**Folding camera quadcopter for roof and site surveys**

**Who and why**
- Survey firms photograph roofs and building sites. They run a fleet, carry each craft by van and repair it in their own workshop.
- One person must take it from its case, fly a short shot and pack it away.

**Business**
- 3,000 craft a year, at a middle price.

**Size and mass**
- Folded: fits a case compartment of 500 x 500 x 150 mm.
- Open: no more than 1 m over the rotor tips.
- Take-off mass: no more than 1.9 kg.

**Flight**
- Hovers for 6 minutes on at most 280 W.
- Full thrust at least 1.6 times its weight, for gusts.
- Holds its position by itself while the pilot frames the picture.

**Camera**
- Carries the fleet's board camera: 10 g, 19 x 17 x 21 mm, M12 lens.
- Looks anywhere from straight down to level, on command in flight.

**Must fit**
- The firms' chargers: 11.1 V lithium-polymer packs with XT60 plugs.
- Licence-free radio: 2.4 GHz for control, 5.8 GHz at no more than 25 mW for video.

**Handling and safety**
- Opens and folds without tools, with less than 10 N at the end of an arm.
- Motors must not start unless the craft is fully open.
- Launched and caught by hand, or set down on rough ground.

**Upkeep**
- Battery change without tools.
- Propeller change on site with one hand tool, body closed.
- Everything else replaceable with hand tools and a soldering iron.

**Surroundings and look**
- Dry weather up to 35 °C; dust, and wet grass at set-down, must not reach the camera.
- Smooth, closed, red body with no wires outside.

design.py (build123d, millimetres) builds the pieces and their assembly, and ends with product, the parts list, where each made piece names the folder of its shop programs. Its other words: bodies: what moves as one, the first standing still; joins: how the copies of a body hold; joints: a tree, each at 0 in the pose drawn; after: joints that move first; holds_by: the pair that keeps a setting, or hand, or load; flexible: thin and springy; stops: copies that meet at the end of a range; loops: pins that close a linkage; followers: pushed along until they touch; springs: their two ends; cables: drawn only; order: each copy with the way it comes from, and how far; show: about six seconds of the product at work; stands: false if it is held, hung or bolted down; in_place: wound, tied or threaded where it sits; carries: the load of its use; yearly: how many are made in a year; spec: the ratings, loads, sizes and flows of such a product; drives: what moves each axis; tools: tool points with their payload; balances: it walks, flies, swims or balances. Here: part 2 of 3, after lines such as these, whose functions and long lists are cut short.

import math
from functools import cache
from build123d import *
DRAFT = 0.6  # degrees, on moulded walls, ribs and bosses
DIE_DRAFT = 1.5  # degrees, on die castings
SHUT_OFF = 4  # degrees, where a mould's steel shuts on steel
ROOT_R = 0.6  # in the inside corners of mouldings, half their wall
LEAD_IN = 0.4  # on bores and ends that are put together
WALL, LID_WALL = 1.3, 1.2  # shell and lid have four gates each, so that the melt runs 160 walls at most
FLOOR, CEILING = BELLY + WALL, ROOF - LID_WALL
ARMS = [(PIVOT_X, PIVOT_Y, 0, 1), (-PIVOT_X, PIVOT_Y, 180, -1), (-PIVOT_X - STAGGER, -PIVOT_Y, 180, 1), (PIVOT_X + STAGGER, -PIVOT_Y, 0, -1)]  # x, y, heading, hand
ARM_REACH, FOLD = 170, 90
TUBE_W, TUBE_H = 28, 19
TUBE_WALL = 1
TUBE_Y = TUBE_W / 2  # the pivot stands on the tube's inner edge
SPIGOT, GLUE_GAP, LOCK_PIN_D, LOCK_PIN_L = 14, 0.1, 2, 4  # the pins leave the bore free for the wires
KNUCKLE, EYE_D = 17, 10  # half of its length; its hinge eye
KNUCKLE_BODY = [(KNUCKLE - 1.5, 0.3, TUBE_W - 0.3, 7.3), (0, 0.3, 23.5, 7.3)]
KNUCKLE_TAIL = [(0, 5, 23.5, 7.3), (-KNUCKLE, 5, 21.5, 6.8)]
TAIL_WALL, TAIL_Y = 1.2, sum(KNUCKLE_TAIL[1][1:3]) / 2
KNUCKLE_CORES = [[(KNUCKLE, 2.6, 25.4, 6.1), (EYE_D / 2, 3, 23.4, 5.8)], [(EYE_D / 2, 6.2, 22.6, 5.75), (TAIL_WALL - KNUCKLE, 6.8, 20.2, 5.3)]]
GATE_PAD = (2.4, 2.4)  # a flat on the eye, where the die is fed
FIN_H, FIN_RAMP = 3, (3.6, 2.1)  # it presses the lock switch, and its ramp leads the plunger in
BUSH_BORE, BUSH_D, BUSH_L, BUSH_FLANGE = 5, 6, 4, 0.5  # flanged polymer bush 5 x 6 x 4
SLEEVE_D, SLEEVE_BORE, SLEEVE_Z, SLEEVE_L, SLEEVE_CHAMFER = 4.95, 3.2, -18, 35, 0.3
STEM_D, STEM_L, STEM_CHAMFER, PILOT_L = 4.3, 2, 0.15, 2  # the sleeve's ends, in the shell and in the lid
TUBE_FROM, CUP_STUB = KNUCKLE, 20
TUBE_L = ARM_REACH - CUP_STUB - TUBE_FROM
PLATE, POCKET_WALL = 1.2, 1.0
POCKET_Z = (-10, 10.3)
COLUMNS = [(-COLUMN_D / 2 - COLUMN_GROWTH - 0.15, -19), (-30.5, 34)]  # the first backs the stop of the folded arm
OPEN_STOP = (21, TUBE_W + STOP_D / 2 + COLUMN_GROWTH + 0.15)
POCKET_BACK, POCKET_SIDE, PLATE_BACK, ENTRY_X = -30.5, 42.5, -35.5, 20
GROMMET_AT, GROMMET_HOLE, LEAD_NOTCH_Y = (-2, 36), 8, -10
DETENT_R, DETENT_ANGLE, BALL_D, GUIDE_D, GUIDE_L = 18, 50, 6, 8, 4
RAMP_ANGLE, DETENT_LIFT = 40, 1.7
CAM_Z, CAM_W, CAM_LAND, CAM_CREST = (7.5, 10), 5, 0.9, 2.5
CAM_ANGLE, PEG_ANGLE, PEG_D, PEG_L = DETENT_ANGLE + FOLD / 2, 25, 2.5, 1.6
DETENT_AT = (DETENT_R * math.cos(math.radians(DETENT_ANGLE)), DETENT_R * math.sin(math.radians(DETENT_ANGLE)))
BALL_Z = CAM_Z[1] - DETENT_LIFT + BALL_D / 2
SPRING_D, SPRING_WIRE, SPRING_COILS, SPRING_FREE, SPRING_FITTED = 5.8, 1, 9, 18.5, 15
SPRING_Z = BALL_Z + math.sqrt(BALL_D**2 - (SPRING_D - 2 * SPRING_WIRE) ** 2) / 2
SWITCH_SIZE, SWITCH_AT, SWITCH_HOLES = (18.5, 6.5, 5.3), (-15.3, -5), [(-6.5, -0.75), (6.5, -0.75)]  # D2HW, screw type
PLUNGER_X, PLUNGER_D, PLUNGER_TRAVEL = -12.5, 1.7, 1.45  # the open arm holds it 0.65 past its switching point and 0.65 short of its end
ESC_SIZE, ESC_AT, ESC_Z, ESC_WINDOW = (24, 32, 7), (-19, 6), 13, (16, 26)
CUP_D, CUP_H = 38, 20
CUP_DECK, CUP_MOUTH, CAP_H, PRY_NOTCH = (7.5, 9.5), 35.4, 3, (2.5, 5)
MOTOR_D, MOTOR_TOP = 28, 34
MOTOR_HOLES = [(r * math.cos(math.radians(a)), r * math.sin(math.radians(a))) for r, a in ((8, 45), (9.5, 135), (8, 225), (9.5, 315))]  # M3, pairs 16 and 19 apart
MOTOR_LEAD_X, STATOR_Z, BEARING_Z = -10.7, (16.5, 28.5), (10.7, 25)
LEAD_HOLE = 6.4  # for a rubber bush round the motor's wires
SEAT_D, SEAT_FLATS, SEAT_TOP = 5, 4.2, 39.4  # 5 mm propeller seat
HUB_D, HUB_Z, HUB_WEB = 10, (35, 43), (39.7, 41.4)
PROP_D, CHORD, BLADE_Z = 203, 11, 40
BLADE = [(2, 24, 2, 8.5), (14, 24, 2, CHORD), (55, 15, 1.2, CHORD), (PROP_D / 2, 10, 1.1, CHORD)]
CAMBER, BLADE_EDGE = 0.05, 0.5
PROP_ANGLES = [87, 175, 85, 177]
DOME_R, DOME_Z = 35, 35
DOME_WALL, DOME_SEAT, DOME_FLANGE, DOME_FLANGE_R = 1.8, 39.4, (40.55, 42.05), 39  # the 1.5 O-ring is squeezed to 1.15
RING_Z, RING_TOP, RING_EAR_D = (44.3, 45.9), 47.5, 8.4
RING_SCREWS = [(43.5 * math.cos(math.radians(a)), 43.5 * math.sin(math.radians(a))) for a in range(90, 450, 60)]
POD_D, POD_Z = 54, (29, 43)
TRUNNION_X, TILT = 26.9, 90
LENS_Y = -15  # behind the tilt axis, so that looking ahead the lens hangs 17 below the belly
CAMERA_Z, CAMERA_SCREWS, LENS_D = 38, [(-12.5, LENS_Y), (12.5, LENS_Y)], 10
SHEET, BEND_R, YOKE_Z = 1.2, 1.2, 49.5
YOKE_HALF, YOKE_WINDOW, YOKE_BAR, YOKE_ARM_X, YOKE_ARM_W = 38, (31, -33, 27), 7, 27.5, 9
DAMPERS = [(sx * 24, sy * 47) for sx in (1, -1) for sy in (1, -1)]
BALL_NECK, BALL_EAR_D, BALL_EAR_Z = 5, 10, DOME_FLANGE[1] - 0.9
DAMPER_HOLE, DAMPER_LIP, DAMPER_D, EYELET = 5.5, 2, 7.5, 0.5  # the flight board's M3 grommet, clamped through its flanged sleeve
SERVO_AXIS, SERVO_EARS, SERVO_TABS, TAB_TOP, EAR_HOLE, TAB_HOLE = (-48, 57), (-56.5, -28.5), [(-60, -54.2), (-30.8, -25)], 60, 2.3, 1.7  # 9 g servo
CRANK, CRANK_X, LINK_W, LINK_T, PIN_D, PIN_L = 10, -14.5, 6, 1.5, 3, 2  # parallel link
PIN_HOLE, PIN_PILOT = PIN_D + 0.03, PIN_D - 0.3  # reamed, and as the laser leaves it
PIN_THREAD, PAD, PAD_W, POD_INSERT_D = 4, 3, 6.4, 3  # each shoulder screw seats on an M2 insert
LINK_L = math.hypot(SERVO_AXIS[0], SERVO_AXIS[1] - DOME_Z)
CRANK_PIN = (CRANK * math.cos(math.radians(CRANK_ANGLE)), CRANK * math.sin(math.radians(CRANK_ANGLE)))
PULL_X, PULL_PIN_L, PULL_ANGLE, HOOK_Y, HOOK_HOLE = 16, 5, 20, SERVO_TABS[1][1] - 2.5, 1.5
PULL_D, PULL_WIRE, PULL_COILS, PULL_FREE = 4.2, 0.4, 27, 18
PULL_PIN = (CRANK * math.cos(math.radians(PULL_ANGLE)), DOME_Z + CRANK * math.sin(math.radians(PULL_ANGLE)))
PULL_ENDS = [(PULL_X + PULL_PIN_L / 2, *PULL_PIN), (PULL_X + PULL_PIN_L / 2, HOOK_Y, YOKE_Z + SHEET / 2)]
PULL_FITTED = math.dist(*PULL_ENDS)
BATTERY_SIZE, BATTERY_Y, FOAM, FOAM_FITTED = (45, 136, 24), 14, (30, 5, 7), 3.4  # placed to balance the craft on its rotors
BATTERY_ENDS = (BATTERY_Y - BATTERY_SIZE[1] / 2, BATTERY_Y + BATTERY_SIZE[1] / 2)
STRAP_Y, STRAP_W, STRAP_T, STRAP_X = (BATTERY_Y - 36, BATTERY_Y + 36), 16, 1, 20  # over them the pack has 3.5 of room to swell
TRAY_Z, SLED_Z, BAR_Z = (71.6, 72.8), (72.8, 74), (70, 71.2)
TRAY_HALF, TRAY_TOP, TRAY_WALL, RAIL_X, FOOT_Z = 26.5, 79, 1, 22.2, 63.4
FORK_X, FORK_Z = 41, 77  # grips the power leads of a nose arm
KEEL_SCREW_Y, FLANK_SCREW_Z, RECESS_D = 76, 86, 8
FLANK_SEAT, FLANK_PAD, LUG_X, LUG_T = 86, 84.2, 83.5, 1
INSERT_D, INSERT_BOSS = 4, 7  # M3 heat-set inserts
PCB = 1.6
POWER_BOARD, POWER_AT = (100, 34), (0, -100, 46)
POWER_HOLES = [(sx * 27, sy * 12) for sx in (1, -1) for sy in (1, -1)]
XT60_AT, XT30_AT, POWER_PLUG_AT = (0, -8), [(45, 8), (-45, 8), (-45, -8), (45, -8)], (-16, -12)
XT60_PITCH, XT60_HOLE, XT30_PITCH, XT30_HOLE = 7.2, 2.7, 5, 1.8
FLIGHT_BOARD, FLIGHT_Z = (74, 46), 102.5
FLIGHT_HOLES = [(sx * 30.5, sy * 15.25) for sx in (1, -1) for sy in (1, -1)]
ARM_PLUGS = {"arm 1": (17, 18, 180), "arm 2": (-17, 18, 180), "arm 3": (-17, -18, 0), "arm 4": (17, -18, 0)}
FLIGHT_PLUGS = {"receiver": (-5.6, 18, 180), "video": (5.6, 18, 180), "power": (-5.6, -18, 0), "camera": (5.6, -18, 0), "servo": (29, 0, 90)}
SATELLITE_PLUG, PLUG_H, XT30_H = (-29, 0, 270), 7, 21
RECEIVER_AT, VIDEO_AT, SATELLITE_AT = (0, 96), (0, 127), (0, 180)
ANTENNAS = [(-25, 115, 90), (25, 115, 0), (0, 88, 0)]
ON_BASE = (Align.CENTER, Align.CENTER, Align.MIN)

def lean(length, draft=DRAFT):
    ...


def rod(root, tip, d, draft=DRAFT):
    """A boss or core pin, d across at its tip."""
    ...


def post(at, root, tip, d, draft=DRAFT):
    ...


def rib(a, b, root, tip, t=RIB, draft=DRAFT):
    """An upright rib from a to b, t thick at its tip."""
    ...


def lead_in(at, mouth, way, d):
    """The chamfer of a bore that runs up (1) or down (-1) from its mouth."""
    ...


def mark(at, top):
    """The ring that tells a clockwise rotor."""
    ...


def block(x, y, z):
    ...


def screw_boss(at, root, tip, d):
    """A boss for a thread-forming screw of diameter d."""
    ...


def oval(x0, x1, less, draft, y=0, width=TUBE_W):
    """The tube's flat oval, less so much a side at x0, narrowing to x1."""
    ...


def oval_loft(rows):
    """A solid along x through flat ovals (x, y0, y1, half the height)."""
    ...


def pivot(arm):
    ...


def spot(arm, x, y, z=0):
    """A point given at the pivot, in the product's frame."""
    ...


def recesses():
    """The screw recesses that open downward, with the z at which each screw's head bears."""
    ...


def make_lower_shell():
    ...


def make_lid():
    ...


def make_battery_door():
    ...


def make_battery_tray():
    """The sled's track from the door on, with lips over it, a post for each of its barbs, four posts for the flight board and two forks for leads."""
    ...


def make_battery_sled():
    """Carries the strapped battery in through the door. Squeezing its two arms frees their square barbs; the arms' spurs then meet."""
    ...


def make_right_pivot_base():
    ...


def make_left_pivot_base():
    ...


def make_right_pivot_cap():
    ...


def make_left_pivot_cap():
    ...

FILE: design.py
def make_pivot_sleeve():
    """The fold's axle. It reaches from the screw's head to the lid's insert, so that the screw clamps metal only; its coned shoulder stands on the shell until then."""
    bore, stem, r = SLEEVE_BORE / 2, STEM_D / 2, SLEEVE_D / 2
    with BuildPart() as sleeve:
        with BuildSketch(Plane.XZ):
            Polygon((bore, 0), (stem - STEM_CHAMFER, 0), (stem, STEM_CHAMFER), (stem, STEM_L), (r, STEM_L + r - stem),
                    (r, SLEEVE_L - SLEEVE_CHAMFER), (r - SLEEVE_CHAMFER, SLEEVE_L), (bore, SLEEVE_L), align=None)
        revolve(axis=Axis.Z)
    return sleeve.part


def make_detent_spring():
    """Presses the detent's ball onto the cam with 31 N, and with 46 N while the arm swings."""
    with BuildPart() as spring:
        Cylinder(SPRING_D / 2, SPRING_FITTED, align=ON_BASE)
        Hole(SPRING_D / 2 - SPRING_WIRE)
    return spring.part


def cam_arc(z, reach=FOLD / 2):
    """The ball's track on the knuckle, about +x."""
    with BuildSketch(Plane.XY.offset(z)) as track:
        with BuildLine():
            arc = CenterArc((0, 0), DETENT_R, -reach, 2 * reach)
        SlotArc(arc, CAM_W)
    return track.sketch.face()


def pegs(middle=0):
    return [(DETENT_R * math.cos(math.radians(a)), DETENT_R * math.sin(math.radians(a))) for a in (middle - PEG_ANGLE, middle + PEG_ANGLE)]


@cache
def make_detent_cam():
    """The hardened, greased track of the detent's ball, with a ramp at each end and two pegs that carry its torque."""
    height, slope = CAM_Z[1] - CAM_Z[0], math.radians(RAMP_ANGLE)
    touch = Vector(BALL_D / 2 * math.sin(slope), BALL_Z - CAM_Z[0] - BALL_D / 2 * math.cos(slope))
    foot, crest = (touch.X + (z - touch.Y) / math.tan(slope) for z in (CAM_LAND, height))
    with BuildPart() as cam:
        extrude(cam_arc(0), amount=height, dir=(0, 0, 1))
        for s in (1, -1):
            end = Rot(0, 0, s * FOLD / 2) * Pos(DETENT_R, 0)
            with BuildSketch(Plane(end.position, x_dir=end.y_axis.direction * -s, z_dir=end.x_axis.direction * -s)) as ramp:
                Polygon((-CAM_W, 0), (foot, 0), (foot, CAM_LAND), (crest, height), (crest + 2, height), (crest + 2, height + 1), (-CAM_W, height + 1), align=None)
                fillet(ramp.vertices().sort_by_distance((crest, height))[0], CAM_CREST)
            extrude(amount=CAM_W, both=True, mode=Mode.SUBTRACT)
        for at in pegs():
            add([post(at, 0, LEAD_IN - PEG_L, PEG_D - 0.06, 0), post(at, LEAD_IN - PEG_L, -PEG_L, PEG_D - 0.06 - 2 * lean(LEAD_IN, 30), 30)])
    return cam.part


def spigot(x, way, y=0):
    """The end that is bonded into the tube, with its lead-in."""
    plug = oval(x, x + way * SPIGOT, TUBE_WALL + GLUE_GAP, DRAFT, y)
    return plug.chamfer(LEAD_IN, None, plug.faces().sort_by(Axis.X)[-1 if way > 0 else 0].edges())


def spigot_bore(x, way, depth, y=0):
    return oval(x + way * SPIGOT, x - way * depth, TUBE_WALL + GLUE_GAP + 1.2, 1, y)


def knuckle_bore(side):
    """The wires' way through the knuckle: cored from the front (1), and out through a grommet in the tail's wall (-1)."""
    if side > 0:
        return spigot_bore(KNUCKLE, 1, 0, TUBE_Y).fuse(*(oval_loft(rows) for rows in KNUCKLE_CORES))
    return rod((-KNUCKLE, TAIL_Y, 0), (TAIL_WALL - KNUCKLE, TAIL_Y, 0), GROMMET_HOLE, 0)


@cache
def knuckle_casting():
    run, rise = FIN_RAMP
    fin = [(0, 0), (0, TAIL_Y), (-KNUCKLE + 0.1, TAIL_Y), (-KNUCKLE + 0.1, rise), (run - KNUCKLE, 0)]
    with BuildPart() as casting:
        with BuildSketch(Plane.YZ.offset(KNUCKLE_BODY[0][0])), Locations((TUBE_Y, 0)):
            SlotOverall(TUBE_W, TUBE_H)
        extrude(amount=KNUCKLE - KNUCKLE_BODY[0][0])
        add([oval_loft(KNUCKLE_BODY), oval_loft(KNUCKLE_TAIL), spigot(KNUCKLE, 1, TUBE_Y)])
        with Locations((0, -EYE_D / 2)):
            Box(GATE_PAD[0], 1, GATE_PAD[1], align=(Align.CENTER, Align.MIN, Align.CENTER))
        for s in (1, -1):
            # Eye and its web, the cam's seat, and the fin that works the lock switch
            add([post((0, 0), 0, s * TUBE_H / 2, EYE_D - 0.5, DIE_DRAFT), rib((0, 0), (0, TAIL_Y - 2), 0, s * (CAM_Z[0] - 0.4), 5)])
            add(Solid.extrude_taper(cam_arc(0, FOLD / 2 - 8).rotate(Axis.Z, CAM_ANGLE), (0, 0, s * CAM_Z[0]), DIE_DRAFT))
            add(Solid.extrude_taper(Face(Wire.make_polygon([(x, y, 0) for x, y in fin[::s]])), (0, 0, s * FIN_H / 2), DIE_DRAFT))
        add([knuckle_bore(1), knuckle_bore(-1), *(post((0, 0), s * TUBE_H / 2, 0, BUSH_D - 1.6, 3) for s in (1, -1))], mode=Mode.SUBTRACT)
    return casting.part


def make_knuckle():
    """The arm's root. It is alike above and below, and is turned over for the other hand."""
    with BuildPart() as knuckle:
        add(knuckle_casting())
        for at, d in [((0, 0), BUSH_D), ((KNUCKLE + SPIGOT / 2, TUBE_Y), LOCK_PIN_D), *((at, PEG_D) for at in pegs(CAM_ANGLE))]:
            with Locations(at):
                Hole(d / 2)
        add([lead_in((0, 0), s * TUBE_H / 2, -s, BUSH_D) for s in (1, -1)], mode=Mode.SUBTRACT)
    return knuckle.part


def make_arm_tube():
    with BuildPart() as tube:
        with BuildSketch(Plane.YZ):
            SlotOverall(TUBE_W, TUBE_H)
            SlotOverall(TUBE_W - 2 * TUBE_WALL, TUBE_H - 2 * TUBE_WALL, mode=Mode.SUBTRACT)
        extrude(amount=TUBE_L)
        # Lock pins go in from above only
        with Locations((SPIGOT / 2, 0), (TUBE_L - SPIGOT / 2, 0)):
            Cylinder(LOCK_PIN_D / 2, TUBE_H, align=ON_BASE, mode=Mode.SUBTRACT)
    return tube.part


def cup_bore():
    return spigot_bore(-CUP_STUB, -1, CUP_STUB - 11)


def cup_room():
    """The hollow under the motor's deck, with the seat of the cap."""
    mouth = -CUP_H / 2
    return post((0, 0), mouth, mouth + CAP_H, CUP_MOUTH - 2 * lean(CAP_H, DIE_DRAFT), DIE_DRAFT) + post((0, 0), mouth, CUP_DECK[0], CUP_MOUTH - 1.4, DIE_DRAFT)


@cache
def cup_casting():
    with BuildPart() as casting:
        add(post((0, 0), -CUP_H / 2, CUP_H / 2, CUP_D - 2 * lean(CUP_H, 1), 1))  # draft
        fillet(casting.edges().filter_by(GeomType.CIRCLE).sort_by(Axis.Z)[-1], 1)
        add([oval(-11, -CUP_STUB, -lean(CUP_STUB - 11), DRAFT), spigot(-CUP_STUB, -1)])
        add([cup_room(), cup_bore(), post((0, 0), CUP_H / 2, CUP_DECK[1], MOTOR_D + 0.2, DIE_DRAFT)], mode=Mode.SUBTRACT)
        add(lead_in((0, 0), CUP_H / 2, -1, MOTOR_D + 0.2), mode=Mode.SUBTRACT)
        # Face of a 2212 motor: four M3, pairs 16 and 19 apart, with room for its clip and its wires
        holes = [((0, 0), 8), *((at, 3.4) for at in MOTOR_HOLES), ((MOTOR_LEAD_X, 0), LEAD_HOLE)]
        add([post(at, CUP_DECK[1], CUP_DECK[0], d, DIE_DRAFT) for at, d in holes], mode=Mode.SUBTRACT)
    return casting.part


def make_motor_cup():
    with BuildPart() as cup:
        add(cup_casting())
        with Locations((-CUP_STUB - SPIGOT / 2, 0)):
            Hole(LOCK_PIN_D / 2)
    return cup.part


def make_cup_cap():
    """A soft plug, flush with the cup's underside, that hides the motor's screws. It holds by two barbed rings."""
    r = CUP_MOUTH / 2 + 0.05
    with BuildPart() as cap:
        with BuildSketch(Plane.XZ):
            Polygon((0, 0), (r, 0), (r, 1), (r + 0.25, 1), (r, 2), (r + 0.25, 2), (r - 0.2, CAP_H), (0, CAP_H), align=None)
        revolve(axis=Axis.Z)
        with Locations((0, 0, 1.1)):
            Cylinder(CUP_MOUTH / 2 - 1.2, CAP_H, align=ON_BASE, mode=Mode.SUBTRACT)
        # Pry notch under the arm, which also drains the cup
        with Locations((-r, 0)):
            Box(2 * PRY_NOTCH[0], PRY_NOTCH[1], CAP_H, align=ON_BASE, mode=Mode.SUBTRACT)
    return cap.part


def blade_plane(radius, pitch, hand):
    """A blade's section lies on this plane: x toward the leading edge, y up. hand 1 turns anticlockwise, seen from above."""
    way = hand * math.copysign(1, radius)
    return Plane((radius, 0, BLADE_Z), x_dir=(0, way * math.cos(math.radians(pitch)), math.sin(math.radians(pitch))), z_dir=(way, 0, 0))


def blade_line(plane, thickness, chord, side):
    """From the leading edge to the trailing edge: the back (1), the face (-1) or the camber line (0)."""
    land, at = Vector(0, 0, side * BLADE_EDGE / 2), plane.from_local_coords
    arch, swell = 4 / 3 * CAMBER * chord, side * (thickness - BLADE_EDGE / 4)
    return Edge.make_bezier(at((chord / 2, 0)) + land, at((0.35 * chord, arch + 0.7 * swell)), at((-0.2 * chord, arch + 0.65 * swell)), at((-chord / 2, 0)) + land)


def aerofoil(plane, thickness, chord):
    """A thin, cambered section with narrow, upright edges."""
    back, face = (blade_line(plane, thickness, chord, side) for side in (1, -1))
    return Wire([back, Edge.make_line(back @ 1, face @ 1), face, Edge.make_line(face @ 0, back @ 0)])


def propeller(hand):
    with BuildPart() as prop:
        add([post((0, 0), BLADE_Z, z, HUB_D - 0.1, 1) for z in HUB_Z])
        for s in (1, -1):
            add(Solid.make_loft([aerofoil(blade_plane(s * r, pitch, hand), t, chord) for r, pitch, t, chord in BLADE], ruled=True))
        # 5 mm seat whose two flats carry the torque, and the recess of an M2.5 button screw
        with BuildSketch(Plane.XY.offset(HUB_Z[0])):
            Circle(SEAT_D / 2 + 0.03)
            Rectangle(HUB_D, SEAT_FLATS + 0.06, mode=Mode.INTERSECT)
        extrude(amount=HUB_WEB[0] - HUB_Z[0], mode=Mode.SUBTRACT)
        chamfer(prop.faces().sort_by(Axis.Z)[0].inner_wires()[0].edges(), LEAD_IN)
        with Locations((0, 0, HUB_Z[1])):
            CounterBoreHole(1.35, 2.6, HUB_Z[1] - HUB_WEB[1])
        if hand < 0:
            add(mark((0, 0), HUB_Z[1]), mode=Mode.SUBTRACT)
    return prop.part


def make_anticlockwise_propeller():
    return propeller(1)


def make_clockwise_propeller():
    """The mirror image of the other hand: for the craft to fly, two rotors turn against the other two."""
    return propeller(-1)


def make_dome():
    inner, (low, high) = DOME_R - DOME_WALL, DOME_FLANGE
    with BuildPart() as dome:
        with BuildSketch(Plane.XZ):
            with BuildLine():
                RadiusArc((0, DOME_Z - DOME_R), (DOME_R, DOME_Z), -DOME_R)
                Polyline((DOME_R, DOME_Z), (DOME_R + 0.1, low), (DOME_FLANGE_R, low), (DOME_FLANGE_R, high), (inner + 0.12, high), (inner, DOME_Z))
                RadiusArc((inner, DOME_Z), (0, DOME_Z - inner), inner)
                Line((0, DOME_Z - inner), (0, DOME_Z - DOME_R))
            make_face()
        revolve(axis=Axis.Z)
    return dome.part


def make_dome_ring():
    """Presses the dome's flange onto its O-ring, centres it and takes its landing loads; four low ears carry the camera's dampers."""
    low, high = RING_Z
    bore, skirt = DOME_R + 0.8, DOME_FLANGE_R + 0.15
    with BuildPart() as ring:
        with BuildSketch(Plane.XZ):
            Polygon((bore, DOME_FLANGE[1]), (bore + 1.3, DOME_FLANGE[1]), (bore + 1.4, low), (skirt - 0.1, low), (skirt, BALL_EAR_Z + LEAD_IN), (skirt + LEAD_IN, BALL_EAR_Z), (skirt + 1.3, BALL_EAR_Z),
                    (skirt + 1.2, RING_TOP), (skirt, RING_TOP), (skirt - 0.05, high), (bore - 0.06, high), align=None)
        revolve(axis=Axis.Z)
        # Each screw sits in a cup as deep as the ring's rim
        for at in RING_SCREWS:
            add(post(at, low, RING_TOP, RING_EAR_D))
            add([post(at, RING_TOP, high, 4.6), post(at, low, high, 2.4, 0)], mode=Mode.SUBTRACT)
        with BuildSketch(Plane.XY.offset(BALL_EAR_Z)):
            for at in DAMPERS:
                SlotCenterPoint(Vector(at).normalized() * skirt, at, BALL_EAR_D)
            Circle(skirt + 0.6, mode=Mode.SUBTRACT)
            with Locations(*DAMPERS):
                Circle(BALL_NECK / 2, mode=Mode.SUBTRACT)
        extrude(amount=SHEET)
    return ring.part


def pod_holes():
    """The seats of its M2 inserts, each from the face that a shoulder screw bears on: two trunnions, the crank and the spring's pin."""
    return [((TRUNNION_X, 0, DOME_Z), (-1, 0, 0)), ((-TRUNNION_X, 0, DOME_Z), (1, 0, 0)), ((CRANK_X, CRANK_PIN[0], DOME_Z + CRANK_PIN[1]), (1, 0, 0)), ((PULL_X, *PULL_PIN), (-1, 0, 0))]


def pod_notches():
    """Drill and driver reach the two lugs through them."""
    return [rib((-way[0] * (POD_D / 2 + 1), y), (-way[0] * (POD_D / 2 - 5), y), POD_Z[1], z - 3, 5.6, SHUT_OFF) for (_, y, z), way in pod_holes()[2:]]


@cache
def pod_moulding():
    low, high = POD_Z
    floor = low + WALL
    with BuildPart() as pod:
        add(post((0, 0), high, low, POD_D - 2 * lean(high - low)))
        fillet(pod.edges().sort_by(Axis.Z)[0], 2)
        add([post((0, 0), high, floor, POD_D - 2 * WALL - 0.2), *pod_notches()], mode=Mode.SUBTRACT)
        # Pads for the trunnions, the lugs of crank and spring, and the camera's posts
        for ((x, y, z), way), t in zip(pod_holes(), (2, 2, PAD - 0.08, PAD - 0.08)):
            middle = x + way[0] * (PAD - 0.04 - t / 2)
            add(rib((middle, y - PAD_W / 2), (middle, y + PAD_W / 2), floor, z + PAD_W / 2, t))
        add([screw_boss(at, floor, CAMERA_Z, 2.2) for at in CAMERA_SCREWS])
        fillet(pod.faces().filter_by(Plane.XY).filter_by_position(Axis.Z, floor - 0.01, floor + 0.01).sort_by(SortBy.AREA)[-1].edges(), ROOT_R)
        add(post((0, LENS_Y), low, floor, LENS_D + 0.3, 0), mode=Mode.SUBTRACT)  # lens opening
    return pod.part


def make_camera_pod():
    with BuildPart() as pod:
        add(pod_moulding())
        add([rod(Vector(at) - Vector(way), Vector(at) + Vector(way) * PIN_THREAD, POD_INSERT_D, 0) for at, way in pod_holes()], mode=Mode.SUBTRACT)
    return pod.part


def yoke_plate():
    """The yoke's flat part, without its legs."""
    w, (wx, back, front), (x, y), ear = YOKE_HALF, YOKE_WINDOW, DAMPERS[0], BALL_EAR_D / 2 + 0.5
    edge, tail, shelf = BEND_R + 2 * SHEET, SERVO_TABS[0][0], SERVO_TABS[1][1]
    fore = [(w, front + YOKE_BAR), (x + ear, y - ear), (x + ear, y + ear), (x - ear, y + ear), (x - ear, front + YOKE_BAR)]
    aft = [(x - ear, -y - ear), (x + ear, -y - ear), (x + ear, 1 - y), (w, back - YOKE_BAR / 2)]
    with BuildSketch() as plate:
        Polygon(*fore, *((-u, v) for u, v in fore[::-1] + aft[::-1]), (ear - x, back - YOKE_BAR), (edge, back - YOKE_BAR), (edge, tail), (x - 2 * ear, tail), *aft, align=None)
        fillet([corner for corner in plate.vertices() if corner.Y > tail or corner.X > edge + 1], 3)
        Polygon((wx, front), (-wx, front), (-wx, back), (edge, back), (edge, shelf), (wx, shelf), align=None, mode=Mode.SUBTRACT)
        fillet([corner for corner in plate.vertices() if abs(abs(corner.X) - wx) < 0.01], 1.5)
        with Locations(*DAMPERS):
            Circle(BALL_NECK / 2, mode=Mode.SUBTRACT)
        with Locations(PULL_ENDS[1][:2]):
            Circle(HOOK_HOLE / 2, mode=Mode.SUBTRACT)
    return plate.sketch


def flange(x, way, up, y, edge, end):
    """A leg whose face nearer the plate's edge is at x, bent up (1) or down (-1); the plate lies toward way from it and begins at edge."""
    inner = YOKE_Z + SHEET if up > 0 else YOKE_Z
    cx, cz = x + way * BEND_R, inner + up * BEND_R
    with BuildSketch(Plane.XZ.offset(-y[1])) as section:
        with BuildLine():
            Polyline((cx, inner), (edge, inner), (edge, inner - up * SHEET), (cx, inner - up * SHEET))
            RadiusArc((cx, inner - up * SHEET), (x - way * SHEET, cz), way * up * (BEND_R + SHEET))
            Polyline((x - way * SHEET, cz), (x - way * SHEET, end), (x, end), (x, cz))
            RadiusArc((x, cz), (cx, inner), -way * up * BEND_R)
        make_face()
    return Solid.extrude(section.sketch.face(), (0, y[0] - y[1], 0))


def make_camera_yoke():
    """Carries pod and servo on four dampers."""
    with BuildPart() as yoke:
        extrude(Pos(0, 0, YOKE_Z) * yoke_plate(), amount=SHEET, dir=(0, 0, 1))
        for s in (1, -1):
            add(flange(s * (YOKE_ARM_X + SHEET), s, -1, (-YOKE_ARM_W / 2, YOKE_ARM_W / 2), s * YOKE_WINDOW[0], DOME_Z))
            add(rod((s * YOKE_ARM_X, 0, DOME_Z), (s * (YOKE_ARM_X + SHEET), 0, DOME_Z), YOKE_ARM_W, 0))
        add([flange(SHEET, 1, 1, tab, BEND_R + 2 * SHEET, TAB_TOP) for tab in SERVO_TABS])
        # The trunnions' eyes are reamed in line; the tabs take sheet-metal screws
        add([rod((-40, 0, DOME_Z), (40, 0, DOME_Z), PIN_HOLE, 0), *(rod((0, y, SERVO_AXIS[1]), (SHEET, y, SERVO_AXIS[1]), TAB_HOLE, 0) for y in SERVO_EARS)], mode=Mode.SUBTRACT)
    return yoke.part


def make_tilt_link():
    """Joins the servo's horn to the pod's crank as a parallelogram."""
    with BuildPart() as link:
        with BuildSketch():
            with Locations((LINK_L / 2, 0)):
                SlotCenterToCenter(LINK_L, LINK_W)
            with Locations((0, 0), (LINK_L, 0)):
                Circle(PIN_HOLE / 2, mode=Mode.SUBTRACT)
        extrude(amount=LINK_T)
    return link.part


def make_tilt_spring():
    """Hooked round a shoulder screw on the pod and through a hole in the yoke."""
    with BuildPart() as spring:
        Cylinder(PULL_D / 2, PULL_FITTED, align=ON_BASE)
        Hole(PULL_D / 2 - PULL_WIRE)
    return spring.part


def bare_board(size, holes, d):
    with BuildPart() as board:
        with BuildSketch():
            RectangleRounded(*size, 2)
            with Locations(*holes):
                Circle(d / 2, mode=Mode.SUBTRACT)
        extrude(amount=PCB)
    return board.part


def make_power_board():
    """Shares the battery out, measures it and makes 5 V."""
    with BuildPart() as board:
        add(bare_board(POWER_BOARD, POWER_HOLES, 3.2))
        # Pins of the XT60 and XT30 sockets
        with Locations(XT60_AT), GridLocations(XT60_PITCH, 0, 2, 1):
            Hole(XT60_HOLE / 2)
        with Locations(*XT30_AT), GridLocations(0, XT30_PITCH, 1, 2):
            Hole(XT30_HOLE / 2)
    return board.part


def make_flight_board():
    """Processor, gyroscope, accelerometer and barometer."""
    return bare_board(FLIGHT_BOARD, FLIGHT_HOLES, DAMPER_HOLE)


def turned(*profile):
    """A body of revolution about z from (radius, z) corners."""
    with BuildPart() as part:
        with BuildSketch(Plane.XZ):
            Polygon(*profile, align=None)
        revolve(axis=Axis.Z)
    return part.part


def ring(bore, d, z0, z1):
    return turned((bore / 2, z0), (d / 2, z0), (d / 2, z1), (bore / 2, z1))


def screw(d, length, head_d, head_h, crown=0.6, point=0.36):
    with BuildPart() as part:
        add(turned((0, -length), (d / 2 - min(point, 0.4 * d), -length), (d / 2, point - length), (d / 2, 0), (head_d / 2, 0), (head_d / 2, 0.4 * head_h), (crown * head_d / 2, head_h), (0, head_h)))
        with BuildSketch(Plane.XY.offset(head_h)):
            RegularPolygon(0.36 * d, 6)
        extrude(amount=-0.55 * head_h, mode=Mode.SUBTRACT)
    return part.part


def module(length, width, height):
    with BuildPart() as part:
        Box(length, width, height, align=ON_BASE)
        fillet(part.edges().filter_by(Axis.Z), min(1.5, width / 5))
    return part.part


def make_shoulder_screw(shoulder=PIN_L):
    with BuildPart() as part:
        add(turned((0, -PIN_THREAD), (1, -PIN_THREAD), (1, 0), (PIN_D / 2, 0), (PIN_D / 2, shoulder), (2.3, shoulder), (2.3, shoulder + 1.4), (0, shoulder + 1.4)))
        with BuildSketch(Plane.XY.offset(shoulder + 1.4)):
            RegularPolygon(0.87, 6)
        extrude(amount=-1, mode=Mode.SUBTRACT)
    return part.part


def make_grommet(bore, hole, d, grip, lip):
    return turned((bore / 2, -lip), (d / 2, -lip), (d / 2, 0), (hole / 2, 0), (hole / 2, grip), (d / 2, grip), (d / 2, grip + lip), (bore / 2, grip + lip))


def make_damper_sleeve():
    top = PCB + DAMPER_LIP
    return turned((1.55, -DAMPER_LIP), (2, -DAMPER_LIP), (2, top), (DAMPER_D / 2, top), (DAMPER_D / 2, top + EYELET), (1.55, top + EYELET))


def make_damper_ball():
    """A hollow silicone ball with a neck and a head at each end; z = 0 is its middle."""
    body, neck = (YOKE_Z - BALL_EAR_Z - SHEET) / 2, BALL_NECK / 2
    with BuildPart() as ball:
        with BuildSketch(Plane.XZ):
            with BuildLine():
                for s in (1, -1):
                    Polyline(*((r, s * z) for r, z in ((3.4, body), (neck, body), (neck, body + SHEET), (3.5, body + SHEET), (neck, body + SHEET + 1.4), (1.6, body + SHEET + 1.4), (1.6, body - 0.7), (2.9, body - 0.7))))
                ThreePointArc((3.4, body), (4.5, 0), (3.4, -body))
                ThreePointArc((2.9, body - 0.7), (3.9, 0), (2.9, 0.7 - body))
            make_face()
        revolve(axis=Axis.Z)
    return ball.part


def make_lock_pin():
    r = LOCK_PIN_D / 2
    return turned((0.6, -LOCK_PIN_L), (r - 0.2, -LOCK_PIN_L), (r, LEAD_IN - LOCK_PIN_L), (r, 0), (0.6, 0))


def make_ball_guide():
    r = GUIDE_D / 2 + 0.04
    return turned((BALL_D / 2 + 0.02, 0), (r, 0), (r, GUIDE_L - LEAD_IN), (r - 0.25, GUIDE_L), (BALL_D / 2 + 0.02, GUIDE_L))


def make_battery_strap():
    """It passes round the pack and under a bar of the sled."""
    half, top = BATTERY_SIZE[0] / 2, SLED_Z[1] + BATTERY_SIZE[2]
    right = [(STRAP_X, SLED_Z[0]), (half, SLED_Z[1] + 1.1), (half, top)]
    with BuildPart() as strap:
        with BuildSketch(Plane.XZ) as loop:
            Polygon(*right, *((-x, z) for x, z in right[::-1]), align=None)
            inside = fillet(loop.vertices().group_by(Axis.Y)[-1], 2)
            offset(amount=STRAP_T)
            add(inside, mode=Mode.SUBTRACT)
        extrude(amount=STRAP_W / 2, both=True)
    return strap.part


def make_lead_bush():
    r, (low, high) = LEAD_HOLE / 2, CUP_DECK
    return turned((3.1, low - 0.8), (r + 0.7, low - 0.8), (r + 0.7, low), (r, low), (r, low + 0.8), (r + 0.25, low + 0.8), (r, high), (2.6, high), (2.6, low))


def make_bush():
    return turned((BUSH_BORE / 2, BUSH_FLANGE - BUSH_L), (BUSH_D / 2 - 0.2, BUSH_FLANGE - BUSH_L), (BUSH_D / 2 + 0.03, BUSH_FLANGE - BUSH_L + LEAD_IN), (BUSH_D / 2 + 0.03, 0), (5, 0), (5, BUSH_FLANGE), (BUSH_BORE / 2, BUSH_FLANGE))


def make_clip_nut():
    """A U-clip with an M3 barrel; z = 0 is the lug's outer face, and the clip comes on along +y."""
    with BuildPart() as clip:
        add(block((-4, 4), (-5.5, 4), (-LUG_T - 0.6, 0.55)))
        add(block((-4, 4), (-5, 4), (-LUG_T - 0.1, 0.05)), mode=Mode.SUBTRACT)
        add(post((0, 0), -LUG_T - 0.6, -5, 4.2, 0))
        add([post((0, 0), 1, -1, 3.6, 0), post((0, 0), -1, -5, 3, 0)], mode=Mode.SUBTRACT)
    return clip.part


def make_motor_base():
    seat = CUP_DECK[1]
    with BuildPart() as base:
        add(turned((4, seat), (MOTOR_D / 2, seat), (MOTOR_D / 2, seat + 3.3), (5, seat + 3.3), (5, BEARING_Z[1] + 4), (4, BEARING_Z[1] + 4), (4, BEARING_Z[1]), (3.2, BEARING_Z[1]), (3.2, BEARING_Z[0] + 4), (4, BEARING_Z[0] + 4)))
        add([*(post(at, seat, seat + 3.3, 3, 0) for at in MOTOR_HOLES), post((MOTOR_LEAD_X, 0), seat, seat + 3.3, 5.4, 0)], mode=Mode.SUBTRACT)
    return base.part


def make_motor_stator():
    with BuildPart() as stator:
        with BuildSketch(Plane.XY.offset(STATOR_Z[0])):
            Circle(11)
            Circle(10.1, mode=Mode.SUBTRACT)
            with PolarLocations(10.5, 12, 15):
                Rectangle(2, 1.2, mode=Mode.SUBTRACT)
            with PolarLocations(8.2, 12):
                Rectangle(4.4, 1.4)
            Circle(6.4)
            Circle(5, mode=Mode.SUBTRACT)
        extrude(amount=STATOR_Z[1] - STATOR_Z[0])
    return stator.part

def make_motor_winding():
    low, high = STATOR_Z
    with BuildPart() as winding:
        with BuildSketch(Plane.YZ.offset(6.6)) as coil, Locations((0, (low + high) / 2)):
            SlotOverall(high - low + 3.4, 3.4, rotation=90)
            Rectangle(1.4, high - low, mode=Mode.SUBTRACT)
        add([Solid.extrude(coil.sketch.face(), (3.2, 0, 0)).rotate(Axis.Z, 30 * k) for k in range(12)])
        add(ring(14.5, 17.5, low - 2.4, low - 1.2))
    return winding.part


def make_motor_bell():
    """The rotor's can with its shaft and the propeller's seat."""
    r, skirt = MOTOR_D / 2, CUP_DECK[1] + 3.8
    with BuildPart() as bell:
        with BuildSketch(Plane.XZ) as section:
            Polygon((0, 8.8), (1.5, 8.8), (1.5, 10.1), (1.15, 10.1), (1.15, BEARING_Z[0]), (1.5, BEARING_Z[0]), (1.5, BEARING_Z[1] + 4), (2.2, BEARING_Z[1] + 4), (4, MOTOR_TOP - 2), (r - 1, MOTOR_TOP - 2),
                    (r - 1, skirt), (r, skirt), (r, MOTOR_TOP), (4.5, MOTOR_TOP), (4.5, HUB_Z[0]), (SEAT_D / 2, HUB_Z[0]), (SEAT_D / 2, SEAT_TOP - LEAD_IN), (SEAT_D / 2 - LEAD_IN, SEAT_TOP), (1.25, SEAT_TOP), (1.25, MOTOR_TOP), (0, MOTOR_TOP), align=None)
            for corner, radius in (((r, MOTOR_TOP), 4), ((r - 1, MOTOR_TOP - 2), 2.5)):
                fillet(section.vertices().sort_by_distance(corner)[0], radius)
        revolve(axis=Axis.Z)
        with Locations((0, 0, MOTOR_TOP - 2)), PolarLocations(7.6, 6):
            Cylinder(2.2, 2, align=ON_BASE, mode=Mode.SUBTRACT)
        add([block((-3, 3), sorted((s * SEAT_FLATS / 2, s * 3)), (HUB_Z[0], SEAT_TOP)) for s in (1, -1)], mode=Mode.SUBTRACT)
    return bell.part


def make_motor_magnets():
    """Fourteen magnets in their spacer ring."""
    low, high = STATOR_Z
    with BuildPart() as magnets:
        add(ring(22.6, MOTOR_D - 2, low - 1.2, high))
        with Locations((0, 0, low)), PolarLocations(12.2, 14):
            Box(3, 1.2, high - low, align=ON_BASE, mode=Mode.SUBTRACT)
    return magnets.part


def make_motor_bearing():
    """693ZZ: 3 x 8 x 4."""
    return turned((1.5, 0), (2.2, 0), (2.2, 0.3), (3.3, 0.3), (3.3, 0), (4, 0), (4, 4), (3.3, 4), (3.3, 3.7), (2.2, 3.7), (2.2, 4), (1.5, 4))


def make_lock_switch():
    with BuildPart() as switch:
        Box(*SWITCH_SIZE)
        with Locations(*SWITCH_HOLES):
            Hole(1.65)
        x = PLUNGER_X - SWITCH_AT[0]
        add(rod((x, SWITCH_SIZE[1] / 2, 0), (x, -0.3, 0), PLUNGER_D + 0.1, 0), mode=Mode.SUBTRACT)
    return switch.part


def make_switch_plunger():
    with BuildPart() as plunger:
        add(rod((0, -4.5, 0), (0, 0, 0), PLUNGER_D, 0))
        fillet(plunger.edges().filter_by(GeomType.CIRCLE).sort_by(Axis.Y)[-1], 0.6)
    return plunger.part


def make_camera():
    with BuildPart() as camera:
        add([block((-9.5, 9.5), (-8.5, 8.5), (CAMERA_Z, CAMERA_Z + 12)), block((-15, 15), (-3, 3), (CAMERA_Z, CAMERA_Z + 1.2))])
        add(turned((0, POD_Z[0] + 0.3), (3.5, POD_Z[0] + 0.6), (3.5, POD_Z[0] + 0.2), (LENS_D / 2, POD_Z[0] + 0.2), (LENS_D / 2, POD_Z[0] + 2), (7, POD_Z[0] + 2), (7, CAMERA_Z - 3), (6, CAMERA_Z - 3), (6, CAMERA_Z), (0, CAMERA_Z)))
        add([post((x, 0), CAMERA_Z, CAMERA_Z + 2, 2.4, 0) for x, _ in CAMERA_SCREWS], mode=Mode.SUBTRACT)
    return camera.part


def make_servo():
    y, z = SERVO_AXIS
    with BuildPart() as servo:
        add([block((-6.5, 16), (y - 6, y + 17), (z - 6, z + 6)), block((-2, 0), (SERVO_EARS[0] - 2.2, SERVO_EARS[1] + 2.2), (z - 6, z + 6))])
        add([rod((-6.5, y, z), (-10.5, y, z), 11.6, 0), rod((-6.5, y + 6, z), (-10.5, y + 6, z), 5.5, 0)])
        add([rod((-6, y, z), (-10.5, y, z), 4.8, 0), *(rod((-2, ear, z), (0, ear, z), EAR_HOLE, 0) for ear in SERVO_EARS)], mode=Mode.SUBTRACT)
    return servo.part


def make_servo_horn():
    """The servo's output shaft with its arm, which is tapped M2; about z, the arm along x."""
    with BuildPart() as horn:
        with BuildSketch():
            Circle(3.5)
            with Locations((CRANK / 2, 0)):
                SlotCenterToCenter(CRANK, 5)
        extrude(amount=2)
        add([post((0, 0), 2, 3.8, 7, 0), post((0, 0), 2, 8, 4.75, 0), post((CRANK, 0), 2, PAD, 5, 0)])
        with Locations((CRANK, 0)):
            Hole(1)
    return horn.part


def make_battery():
    with BuildPart() as battery:
        Box(*BATTERY_SIZE, align=ON_BASE)
        fillet(battery.edges(), 2)
    return battery.part


def make_battery_socket():
    """XT60PW-M: its mouth faces -y."""
    with BuildPart() as socket:
        add(block((-7.8, 7.8), (-16.4, 2), (0, 8.3)))
        add(block((-6.8, 6.8), (-16.4, -8.4), (1, 7.3)), mode=Mode.SUBTRACT)
        add([post((s * XT60_PITCH / 2, 0), 0, -PCB - 1, XT60_HOLE - 0.2, 0) for s in (1, -1)])
    return socket.part


def make_battery_plug():
    """XT60 on the battery's lead."""
    with BuildPart() as plug:
        add([block((-7.8, 7.8), (-25, -16.4), (0, 8.3)), block((-6.82, 6.82), (-16.4, -8.4), (0.98, 7.32))])
    return plug.part


def make_plug(length, width, height):
    """An upright socket with its keyed plug in it."""
    with BuildPart() as plug:
        Box(length, width, 0.6 * height, align=ON_BASE)
        Box(length - 1.2, width - 1, height, align=ON_BASE)
    return plug.part


def make_power_plug():
    """XT30U."""
    with BuildPart() as plug:
        add([make_plug(10.2, 5.2, XT30_H), *(post((s * XT30_PITCH / 2, 0), 0, -PCB - 1, XT30_HOLE - 0.2, 0) for s in (1, -1))])
    return plug.part


def rotor(arm):
    return pivot(arm) * Pos(ARM_REACH, TUBE_Y * arm[3])


def at_pivot(arm, x, y, z=0):
    return pivot(arm) * Pos(x, y * arm[3], z)


def flipped(arm):
    return Rot(0 if arm[3] > 0 else 180, 0, 0)


def facing(at, way, x_dir=None):
    return Plane(at, x_dir=x_dir, z_dir=way).location


DOWN = Rot(180, 0, 0)
POWER_TOP, FLIGHT_TOP = Pos(POWER_AT) * Pos(0, 0, PCB), Pos(0, 0, FLIGHT_Z + PCB)
HORN_PIN = (SERVO_AXIS[0] + CRANK_PIN[0], SERVO_AXIS[1] + CRANK_PIN[1])
POD_PIN = (CRANK_PIN[0], DOME_Z + CRANK_PIN[1])
CAP_TOP = POCKET_Z[1] + PLATE

if __name__ == "__main__":
    spun = [Pos(rotor(arm).position) * Rot(0, 0, angle) for arm, angle in zip(ARMS, PROP_ANGLES)]
    right_base, left_base, right_cap, left_cap = make_right_pivot_base(), make_left_pivot_base(), make_right_pivot_cap(), make_left_pivot_cap()
    sleeve, spring, knuckle, tube, cup, cup_cap = make_pivot_sleeve(), make_detent_spring(), make_knuckle(), make_arm_tube(), make_motor_cup(), make_cup_cap()
    clockwise, anticlockwise = make_clockwise_propeller(), make_anticlockwise_propeller()
    motor_base, stator, winding, bell, magnets, bearing = make_motor_base(), make_motor_stator(), make_motor_winding(), make_motor_bell(), make_motor_magnets(), make_motor_bearing()
    motor_clip, bush, ball, lock_pin = ring(2.3, 5, 10.1, BEARING_Z[0]), make_bush(), Sphere(BALL_D / 2), make_lock_pin()
    lead_bush, cam, guide, strap = make_lead_bush(), make_detent_cam(), make_ball_guide(), make_battery_strap()
    switch, plunger, esc, grommet = make_lock_switch(), make_switch_plunger(), module(*ESC_SIZE), make_grommet(6, GROMMET_HOLE, 10.4, PLATE, 1.2)
    long_insert, short_insert, clip_nut, shoulder_screw = ring(3, INSERT_D, -6, 0), ring(3, INSERT_D, -4, 0), make_clip_nut(), make_shoulder_screw()
    camera_damper, board_damper = make_damper_ball(), make_grommet(4, DAMPER_HOLE, DAMPER_D, PCB, DAMPER_LIP)
    board_sleeve, pod_insert = make_damper_sleeve(), ring(2, POD_INSERT_D, -PAD, 0)
    pivot_screw, bracket_screw, body_screw, damper_screw = screw(3, 40, 6.9, 1.65, 0.45), screw(3, 30, 5.6, 2.4), screw(3, 8, 5.6, 2.4), screw(3, 10, 5.7, 1.65)
    motor_screw, prop_screw, small_screw, switch_screw, board_screw, cap_screw = screw(3, 5, 5.7, 1.65), screw(2.5, 6, 4.7, 1.3), screw(2.2, 6.5, 4.2, 1.8, point=1.76), *(screw(2.9, length, 5.5, 2.4, point=2.3) for length in (13, 8, 9.5))
    esc_plug, signal_plug, arm_plug, antenna = make_power_plug(), make_plug(8.2, 4.2, PLUG_H), make_plug(9.5, 4.2, PLUG_H), module(40, 8, 0.8)
    assembly = Compound(children=[
        Location() * make_lower_shell(),  # Lower shell-1
        Location() * make_lid(),  # Lid-1
        Location() * make_battery_door(),  # Battery door-1
        Location() * make_battery_tray(),  # Battery tray-1
        *[pivot(arm) * right_base for arm in ARMS[::2]],  # Right pivot base
        *[pivot(arm) * left_base for arm in ARMS[1::2]],  # Left pivot base
        *[pivot(arm) * right_cap for arm in ARMS[::2]],  # Right pivot cap
        *[pivot(arm) * left_cap for arm in ARMS[1::2]],  # Left pivot cap
        *[at_pivot(arm, 0, 0, SLEEVE_Z) * sleeve for arm in ARMS],  # Pivot sleeve
        *[at_pivot(arm, *DETENT_AT, SPRING_Z) * spring for arm in ARMS],  # Detent spring
        *[at_pivot(arm, *DETENT_AT, BALL_Z) * ball for arm in ARMS],  # Detent ball
        *[at_pivot(arm, *DETENT_AT, POCKET_Z[1]) * guide for arm in ARMS],  # Ball guide
        *[at_pivot(arm, 0, 0, CAM_Z[0]) * Rot(0, 0, CAM_ANGLE * arm[3]) * cam for arm in ARMS],  # Detent cam
        *[pivot(arm) * flipped(arm) * knuckle for arm in ARMS],  # Knuckle
        *[pivot(arm) * turn * Pos(0, 0, TUBE_H / 2) * bush for arm in ARMS for turn in (Location(), DOWN)],  # Bush
        *[at_pivot(arm, TUBE_FROM, TUBE_Y) * tube for arm in ARMS],  # Arm tube
        *[at_pivot(arm, TUBE_FROM + x, TUBE_Y, TUBE_H / 2) * lock_pin for arm in ARMS for x in (SPIGOT / 2, TUBE_L - SPIGOT / 2)],  # Lock pin
        *[rotor(arm) * cup for arm in ARMS],  # Motor cup
        *[rotor(arm) * Pos(0, 0, -CUP_H / 2) * cup_cap for arm in ARMS],  # Cup cap
        *[rotor(arm) * Pos(MOTOR_LEAD_X, 0) * lead_bush for arm in ARMS],  # Lead bush
        *[rotor(arm) * motor_base for arm in ARMS],  # Motor base
        *[rotor(arm) * stator for arm in ARMS],  # Motor stator
        *[rotor(arm) * winding for arm in ARMS],  # Motor winding
        *[rotor(arm) * Pos(0, 0, z) * bearing for arm in ARMS for z in BEARING_Z],  # Motor bearing
        *[place * bell for place in spun],  # Motor bell
        *[place * magnets for place in spun],  # Motor magnets
        *[place * motor_clip for place in spun],  # Motor clip
        *[rotor(arm) * Pos(*at, CUP_DECK[0]) * DOWN * motor_screw for arm in ARMS for at in MOTOR_HOLES],  # Motor screw
        *[place * clockwise for place in spun[::2]],  # Clockwise propeller
        *[place * anticlockwise for place in spun[1::2]],  # Anticlockwise propeller
        *[place * Pos(0, 0, HUB_WEB[1]) * prop_screw for place in spun],  # Right-hand propeller screw
        *[at_pivot(arm, *SWITCH_AT) * flipped(arm) * switch for arm in ARMS],  # Lock switch
        *[at_pivot(arm, PLUNGER_X, 0) * flipped(arm) * plunger for arm in ARMS],  # Switch plunger
        *[at_pivot(arm, SWITCH_AT[0] + x, SWITCH_AT[1] + y, SWITCH_SIZE[2] / 2) * switch_screw for arm in ARMS for x, y in SWITCH_HOLES],  # Switch screw
        *[at_pivot(arm, *GROMMET_AT, POCKET_Z[1]) * grommet for arm in ARMS],  # Wire grommet
        *[at_pivot(arm, -KNUCKLE, TAIL_Y) * Rot(0, 90, 0) * grommet for arm in ARMS],  # Knuckle grommet
        *[at_pivot(arm, *ESC_AT, ESC_Z) * esc for arm in ARMS],  # Speed controller
        *[at_pivot(arm, *at, CAP_TOP) * bracket_screw for arm in ARMS for at in COLUMNS],  # Bracket screw
        *[at_pivot(arm, *OPEN_STOP, CAP_TOP) * cap_screw for arm in ARMS],  # Cap screw
        *[at_pivot(arm, *at, POCKET_Z[0] - PLATE) * long_insert for arm in ARMS for at in COLUMNS],  # Bracket insert
        *[Pos(*at, seat) * DOWN * pivot_screw for at, seat in recesses()[:4]],  # Pivot screw
        *[at_pivot(arm, 0, 0, SLEEVE_Z + SLEEVE_L) * DOWN * long_insert for arm in ARMS],  # Lid insert
        *[Pos(*at, seat) * DOWN * body_screw for at, seat in recesses()[4:]],  # Keel screw
        *[Pos(*at, FOOT_Z) * DOWN * long_insert for at, seat in recesses()[4:]],  # Tray insert
        *[facing((s * FLANK_SEAT, 0, FLANK_SCREW_Z), (s, 0, 0)) * body_screw for s in (1, -1)],  # Flank screw
        *[facing((s * LUG_X, 0, FLANK_SCREW_Z), (s, 0, 0), (0, s, 0)) * clip_nut for s in (1, -1)],  # Clip nut
        Location() * make_dome(),  # Dome-1
        Pos(0, 0, (DOME_SEAT + DOME_FLANGE[0]) / 2) * Torus(DOME_R + 0.75, 0.75),  # Dome seal-1
        Location() * make_dome_ring(),  # Dome ring-1
        *[Pos(*at, RING_Z[1]) * small_screw for at in RING_SCREWS],  # Ring screw
        Location() * make_camera_pod(),  # Camera pod-1
        Pos(0, LENS_Y) * make_camera(),  # Camera-1
        *[Pos(*at, CAMERA_Z + 1.2) * small_screw for at in CAMERA_SCREWS],  # Camera screw
        Location() * make_camera_yoke(),  # Camera yoke-1
        Location() * make_servo(),  # Servo-1
        facing((CRANK_X, *SERVO_AXIS), (1, 0, 0), (0, *CRANK_PIN)) * make_servo_horn(),  # Servo horn-1
        *[facing((-2, y, SERVO_AXIS[1]), (-1, 0, 0)) * small_screw for y in SERVO_EARS],  # Servo screw
        facing((CRANK_X - (PIN_L - LINK_T) / 2, *POD_PIN), (-1, 0, 0), (0, SERVO_AXIS[0], SERVO_AXIS[1] - DOME_Z)) * make_tilt_link(),  # Tilt link-1
        *[facing(at, -Vector(way)) * shoulder_screw for at, way in [*pod_holes()[:3], ((CRANK_X, *HORN_PIN), (1, 0, 0))]],  # Shoulder screw
        facing((PULL_X, *PULL_PIN), (1, 0, 0)) * make_shoulder_screw(PULL_PIN_L),  # Spring screw-1
        *[facing(at, -Vector(way)) * pod_insert for at, way in pod_holes()],  # Pod insert
        facing(PULL_ENDS[0], Vector(PULL_ENDS[1]) - Vector(PULL_ENDS[0])) * make_tilt_spring(),  # Tilt spring-1
        *[Pos(*at, (BALL_EAR_Z + SHEET + YOKE_Z) / 2) * camera_damper for at in DAMPERS],  # Camera damper
        *[Pos(*at, FLIGHT_Z) * board_damper for at in FLIGHT_HOLES],  # Board damper
        *[Pos(*at, FLIGHT_Z) * board_sleeve for at in FLIGHT_HOLES],  # Board damper sleeve
        *[Pos(*at, FLIGHT_Z + PCB + DAMPER_LIP + EYELET) * damper_screw for at in FLIGHT_HOLES],  # Damper screw
        *[Pos(*at, FLIGHT_Z - DAMPER_LIP) * short_insert for at in FLIGHT_HOLES],  # Damper insert
        Pos(POWER_AT) * make_power_board(),  # Power board-1
        *[POWER_TOP * Pos(at) * board_screw for at in POWER_HOLES],  # Board screw
        POWER_TOP * Pos(XT60_AT) * make_battery_socket(),  # Battery socket-1
        POWER_TOP * Pos(XT60_AT) * make_battery_plug(),  # Battery plug-1
        *[POWER_TOP * Pos(at) * Rot(0, 0, 90) * esc_plug for at in XT30_AT],  # Power plug
        Pos(0, 0, FLIGHT_Z) * make_flight_board(),  # Flight board-1
        *[FLIGHT_TOP * Pos(x, y) * Rot(0, 0, turn) * arm_plug for x, y, turn in ARM_PLUGS.values()],  # Arm plug
        *[FLIGHT_TOP * Pos(x, y) * Rot(0, 0, turn) * signal_plug for x, y, turn in FLIGHT_PLUGS.values()],  # Signal plug
        POWER_TOP * Pos(POWER_PLUG_AT) * signal_plug,  # Signal plug-6
        FLIGHT_TOP * Pos(SATELLITE_PLUG[:2]) * Rot(0, 0, SATELLITE_PLUG[2]) * make_plug(10.7, 4.2, PLUG_H),  # Satellite plug-1
        Location() * make_battery_sled(),  # Battery sled-1
        Pos(0, BATTERY_ENDS[1] + FOAM_FITTED - FOAM[1] / 2, SLED_Z[1] + ROOT_R) * Box(*FOAM, align=ON_BASE),  # Battery pad-1
        Pos(0, BATTERY_Y, SLED_Z[1]) * make_battery(),  # Battery-1
        *[Pos(0, y) * strap for y in STRAP_Y],  # Battery strap
        Pos(*RECEIVER_AT, FLOOR) * module(26, 16, 5),  # Receiver-1
        Pos(*VIDEO_AT, FLOOR) * module(26, 36, 8),  # Video transmitter-1
        Pos(*SATELLITE_AT, CEILING) * DOWN * module(25, 25, 8),  # Satellite module-1
        *[Pos(x, y, CEILING) * Rot(0, 0, turn) * DOWN * antenna for x, y, turn in ANTENNAS],  # Antenna
    ])


def lead(d, colour, points, shift=(0, 0, 0)):
    """A cable through (body, point, direction)."""
    return {"d": d, "finish": f"{colour} rubber", "through": [[body, [round(v, 2) for v in Vector(at) + Vector(shift)], [round(v, 3) for v in Vector(way).normalized()]] for body, at, way in points]}


def on_frame(*points):
    return [("frame", at, way) for at, way in points]


def bundle(d, colours, points):
    """Wires that lie side by side along one way."""
    ways, sides = [Vector(way).normalized() for _, _, way in points], []
    side = ways[0].cross(Vector(0, 0, 1) if abs(ways[0].Z) < 0.9 else Vector(1, 0, 0))
    for before, way in zip(ways[:1] + ways, ways):
        side = (side - (before + way) * (side.dot(way) / (1 + before.dot(way)))).normalized()
        sides.append(side)
    turn = 2 * math.pi / len(colours)
    r = 0.51 * d / math.sin(turn / 2)
    return [lead(d, colour, [(body, Vector(at) + (u * math.cos(k * turn) + way.cross(u) * math.sin(k * turn)) * r, way) for (body, at, _), way, u in zip(points, ways, sides)])
            for k, colour in enumerate(colours)]


def arm_cables(n, arm):
    def local(body, at, way):
        return body, spot(arm, *at), Vector(spot(arm, *way)) - Vector(spot(arm, 0, 0))

    s, nose, moving, esc_z = math.copysign(1, arm[0]), arm[1] > 0, f"arm {n}", ESC_Z + ESC_SIZE[2] / 2
    esc_out, esc_in = ESC_AT[1] + ESC_SIZE[1] / 2, ESC_AT[1] - ESC_SIZE[1] / 2
    phases = [local("frame", (ESC_AT[0] - 4, esc_out, esc_z), (0, 1, 0)), local("frame", (-19, GROMMET_AT[1] - 2, esc_z + 3), (0.8, 0.7, 0.4)), local("frame", (GROMMET_AT[0] - 8, GROMMET_AT[1], esc_z + 5.5), (1, 0, 0)),
              local("frame", (*GROMMET_AT, CAP_TOP + 2), (0, 0, -1)), local("frame", (*GROMMET_AT, POCKET_Z[1] - 1.5), (0, 0, -1)), local("frame", (GROMMET_AT[0] - 9, GROMMET_AT[1], 0), (-1, -0.1, 0)),
              local("frame", (-26.5, 22, 0), (0, -1, 0)), local(moving, (-KNUCKLE - 1, TAIL_Y, 0), (1, 0, 0)), local(moving, (KNUCKLE + SPIGOT, TUBE_Y, 0), (1, 0, 0)),
              local(moving, (ARM_REACH + MOTOR_LEAD_X - 9, TUBE_Y, -2), (1, 0, 0)), *(local(moving, (ARM_REACH + MOTOR_LEAD_X, TUBE_Y, z), (0, 0, 1)) for z in (CUP_DECK[0] - 0.5, CUP_DECK[1] + 1))]
    plug = (POWER_TOP * Pos(*XT30_AT[n - 1], XT30_H)).position
    if nose:
        way = on_frame((plug, (0, 0, 1)), ((s * 44, -81, 79.5), (0, 1, 0)), *(((s * FORK_X, y, FORK_Z), (0, 1, 0)) for y in (-25, 20)), ((s * 66, 90, 94), (0.2 * s, 1, 0.2)))
    else:
        way = on_frame((plug, (0, 0, 1)), ((s * 62, -106, 84), (s, 0.1, 0.2)), ((s * 128, -116, 98), (s, -0.15, 0.1)))
    power = [*way, local("frame", (ESC_AT[0] - 4, esc_in, esc_z), (0, 1, 0))]
    x, y, _ = ARM_PLUGS[f"arm {n}"]
    e, top = math.copysign(1, y), FLIGHT_Z + PCB + PLUG_H

    def trunk(k):
        start = on_frame(((x + 1.6 * k * s, y, top), (0, 0, 1)), ((x + (4 + 1.6 * k) * s, y + 4.5 * e, top + 4), (0.7 * s, e, 0)), ((s * (40 + 2 * k), e * 48, 104.5), (0.6 * s, e, -0.25)))
        return start + on_frame(((s * (64 + 2 * k), 95, 103), (0.4 * s, 1, 0.05)) if nose else ((s * 90, -98 + 2 * k, 103), (s, -0.4, 0.05)))

    signal = [*trunk(0.6), *([] if nose else on_frame(((s * 142, -116, 105), (s, -0.5, 0)))), local("frame", (ESC_AT[0] + 6, esc_in, esc_z), (0, 1, 0))]
    lock = [*trunk(-0.6), local("frame", (POCKET_BACK - 16, -21, 10), (0.4, 1, -0.5)), local("frame", (POCKET_BACK - 3, LEAD_NOTCH_Y, 4.5), (1, 0, 0)), local("frame", (POCKET_BACK + 1, LEAD_NOTCH_Y, 4.5), (1, 0, 0)),
            local("frame", (SWITCH_AT[0] - 4.5, -12.3, 1.5), (1, -0.15, -0.35)), local("frame", (SWITCH_AT[0], SWITCH_AT[1] - SWITCH_SIZE[1] / 2, 0), (0, 1, 0))]
    return [*bundle(2.2, ("red", "yellow", "black"), phases), *bundle(2.4, ("red", "black"), power), *bundle(0.8, ("white", "black"), signal), *bundle(0.8, ("grey", "black"), lock)]
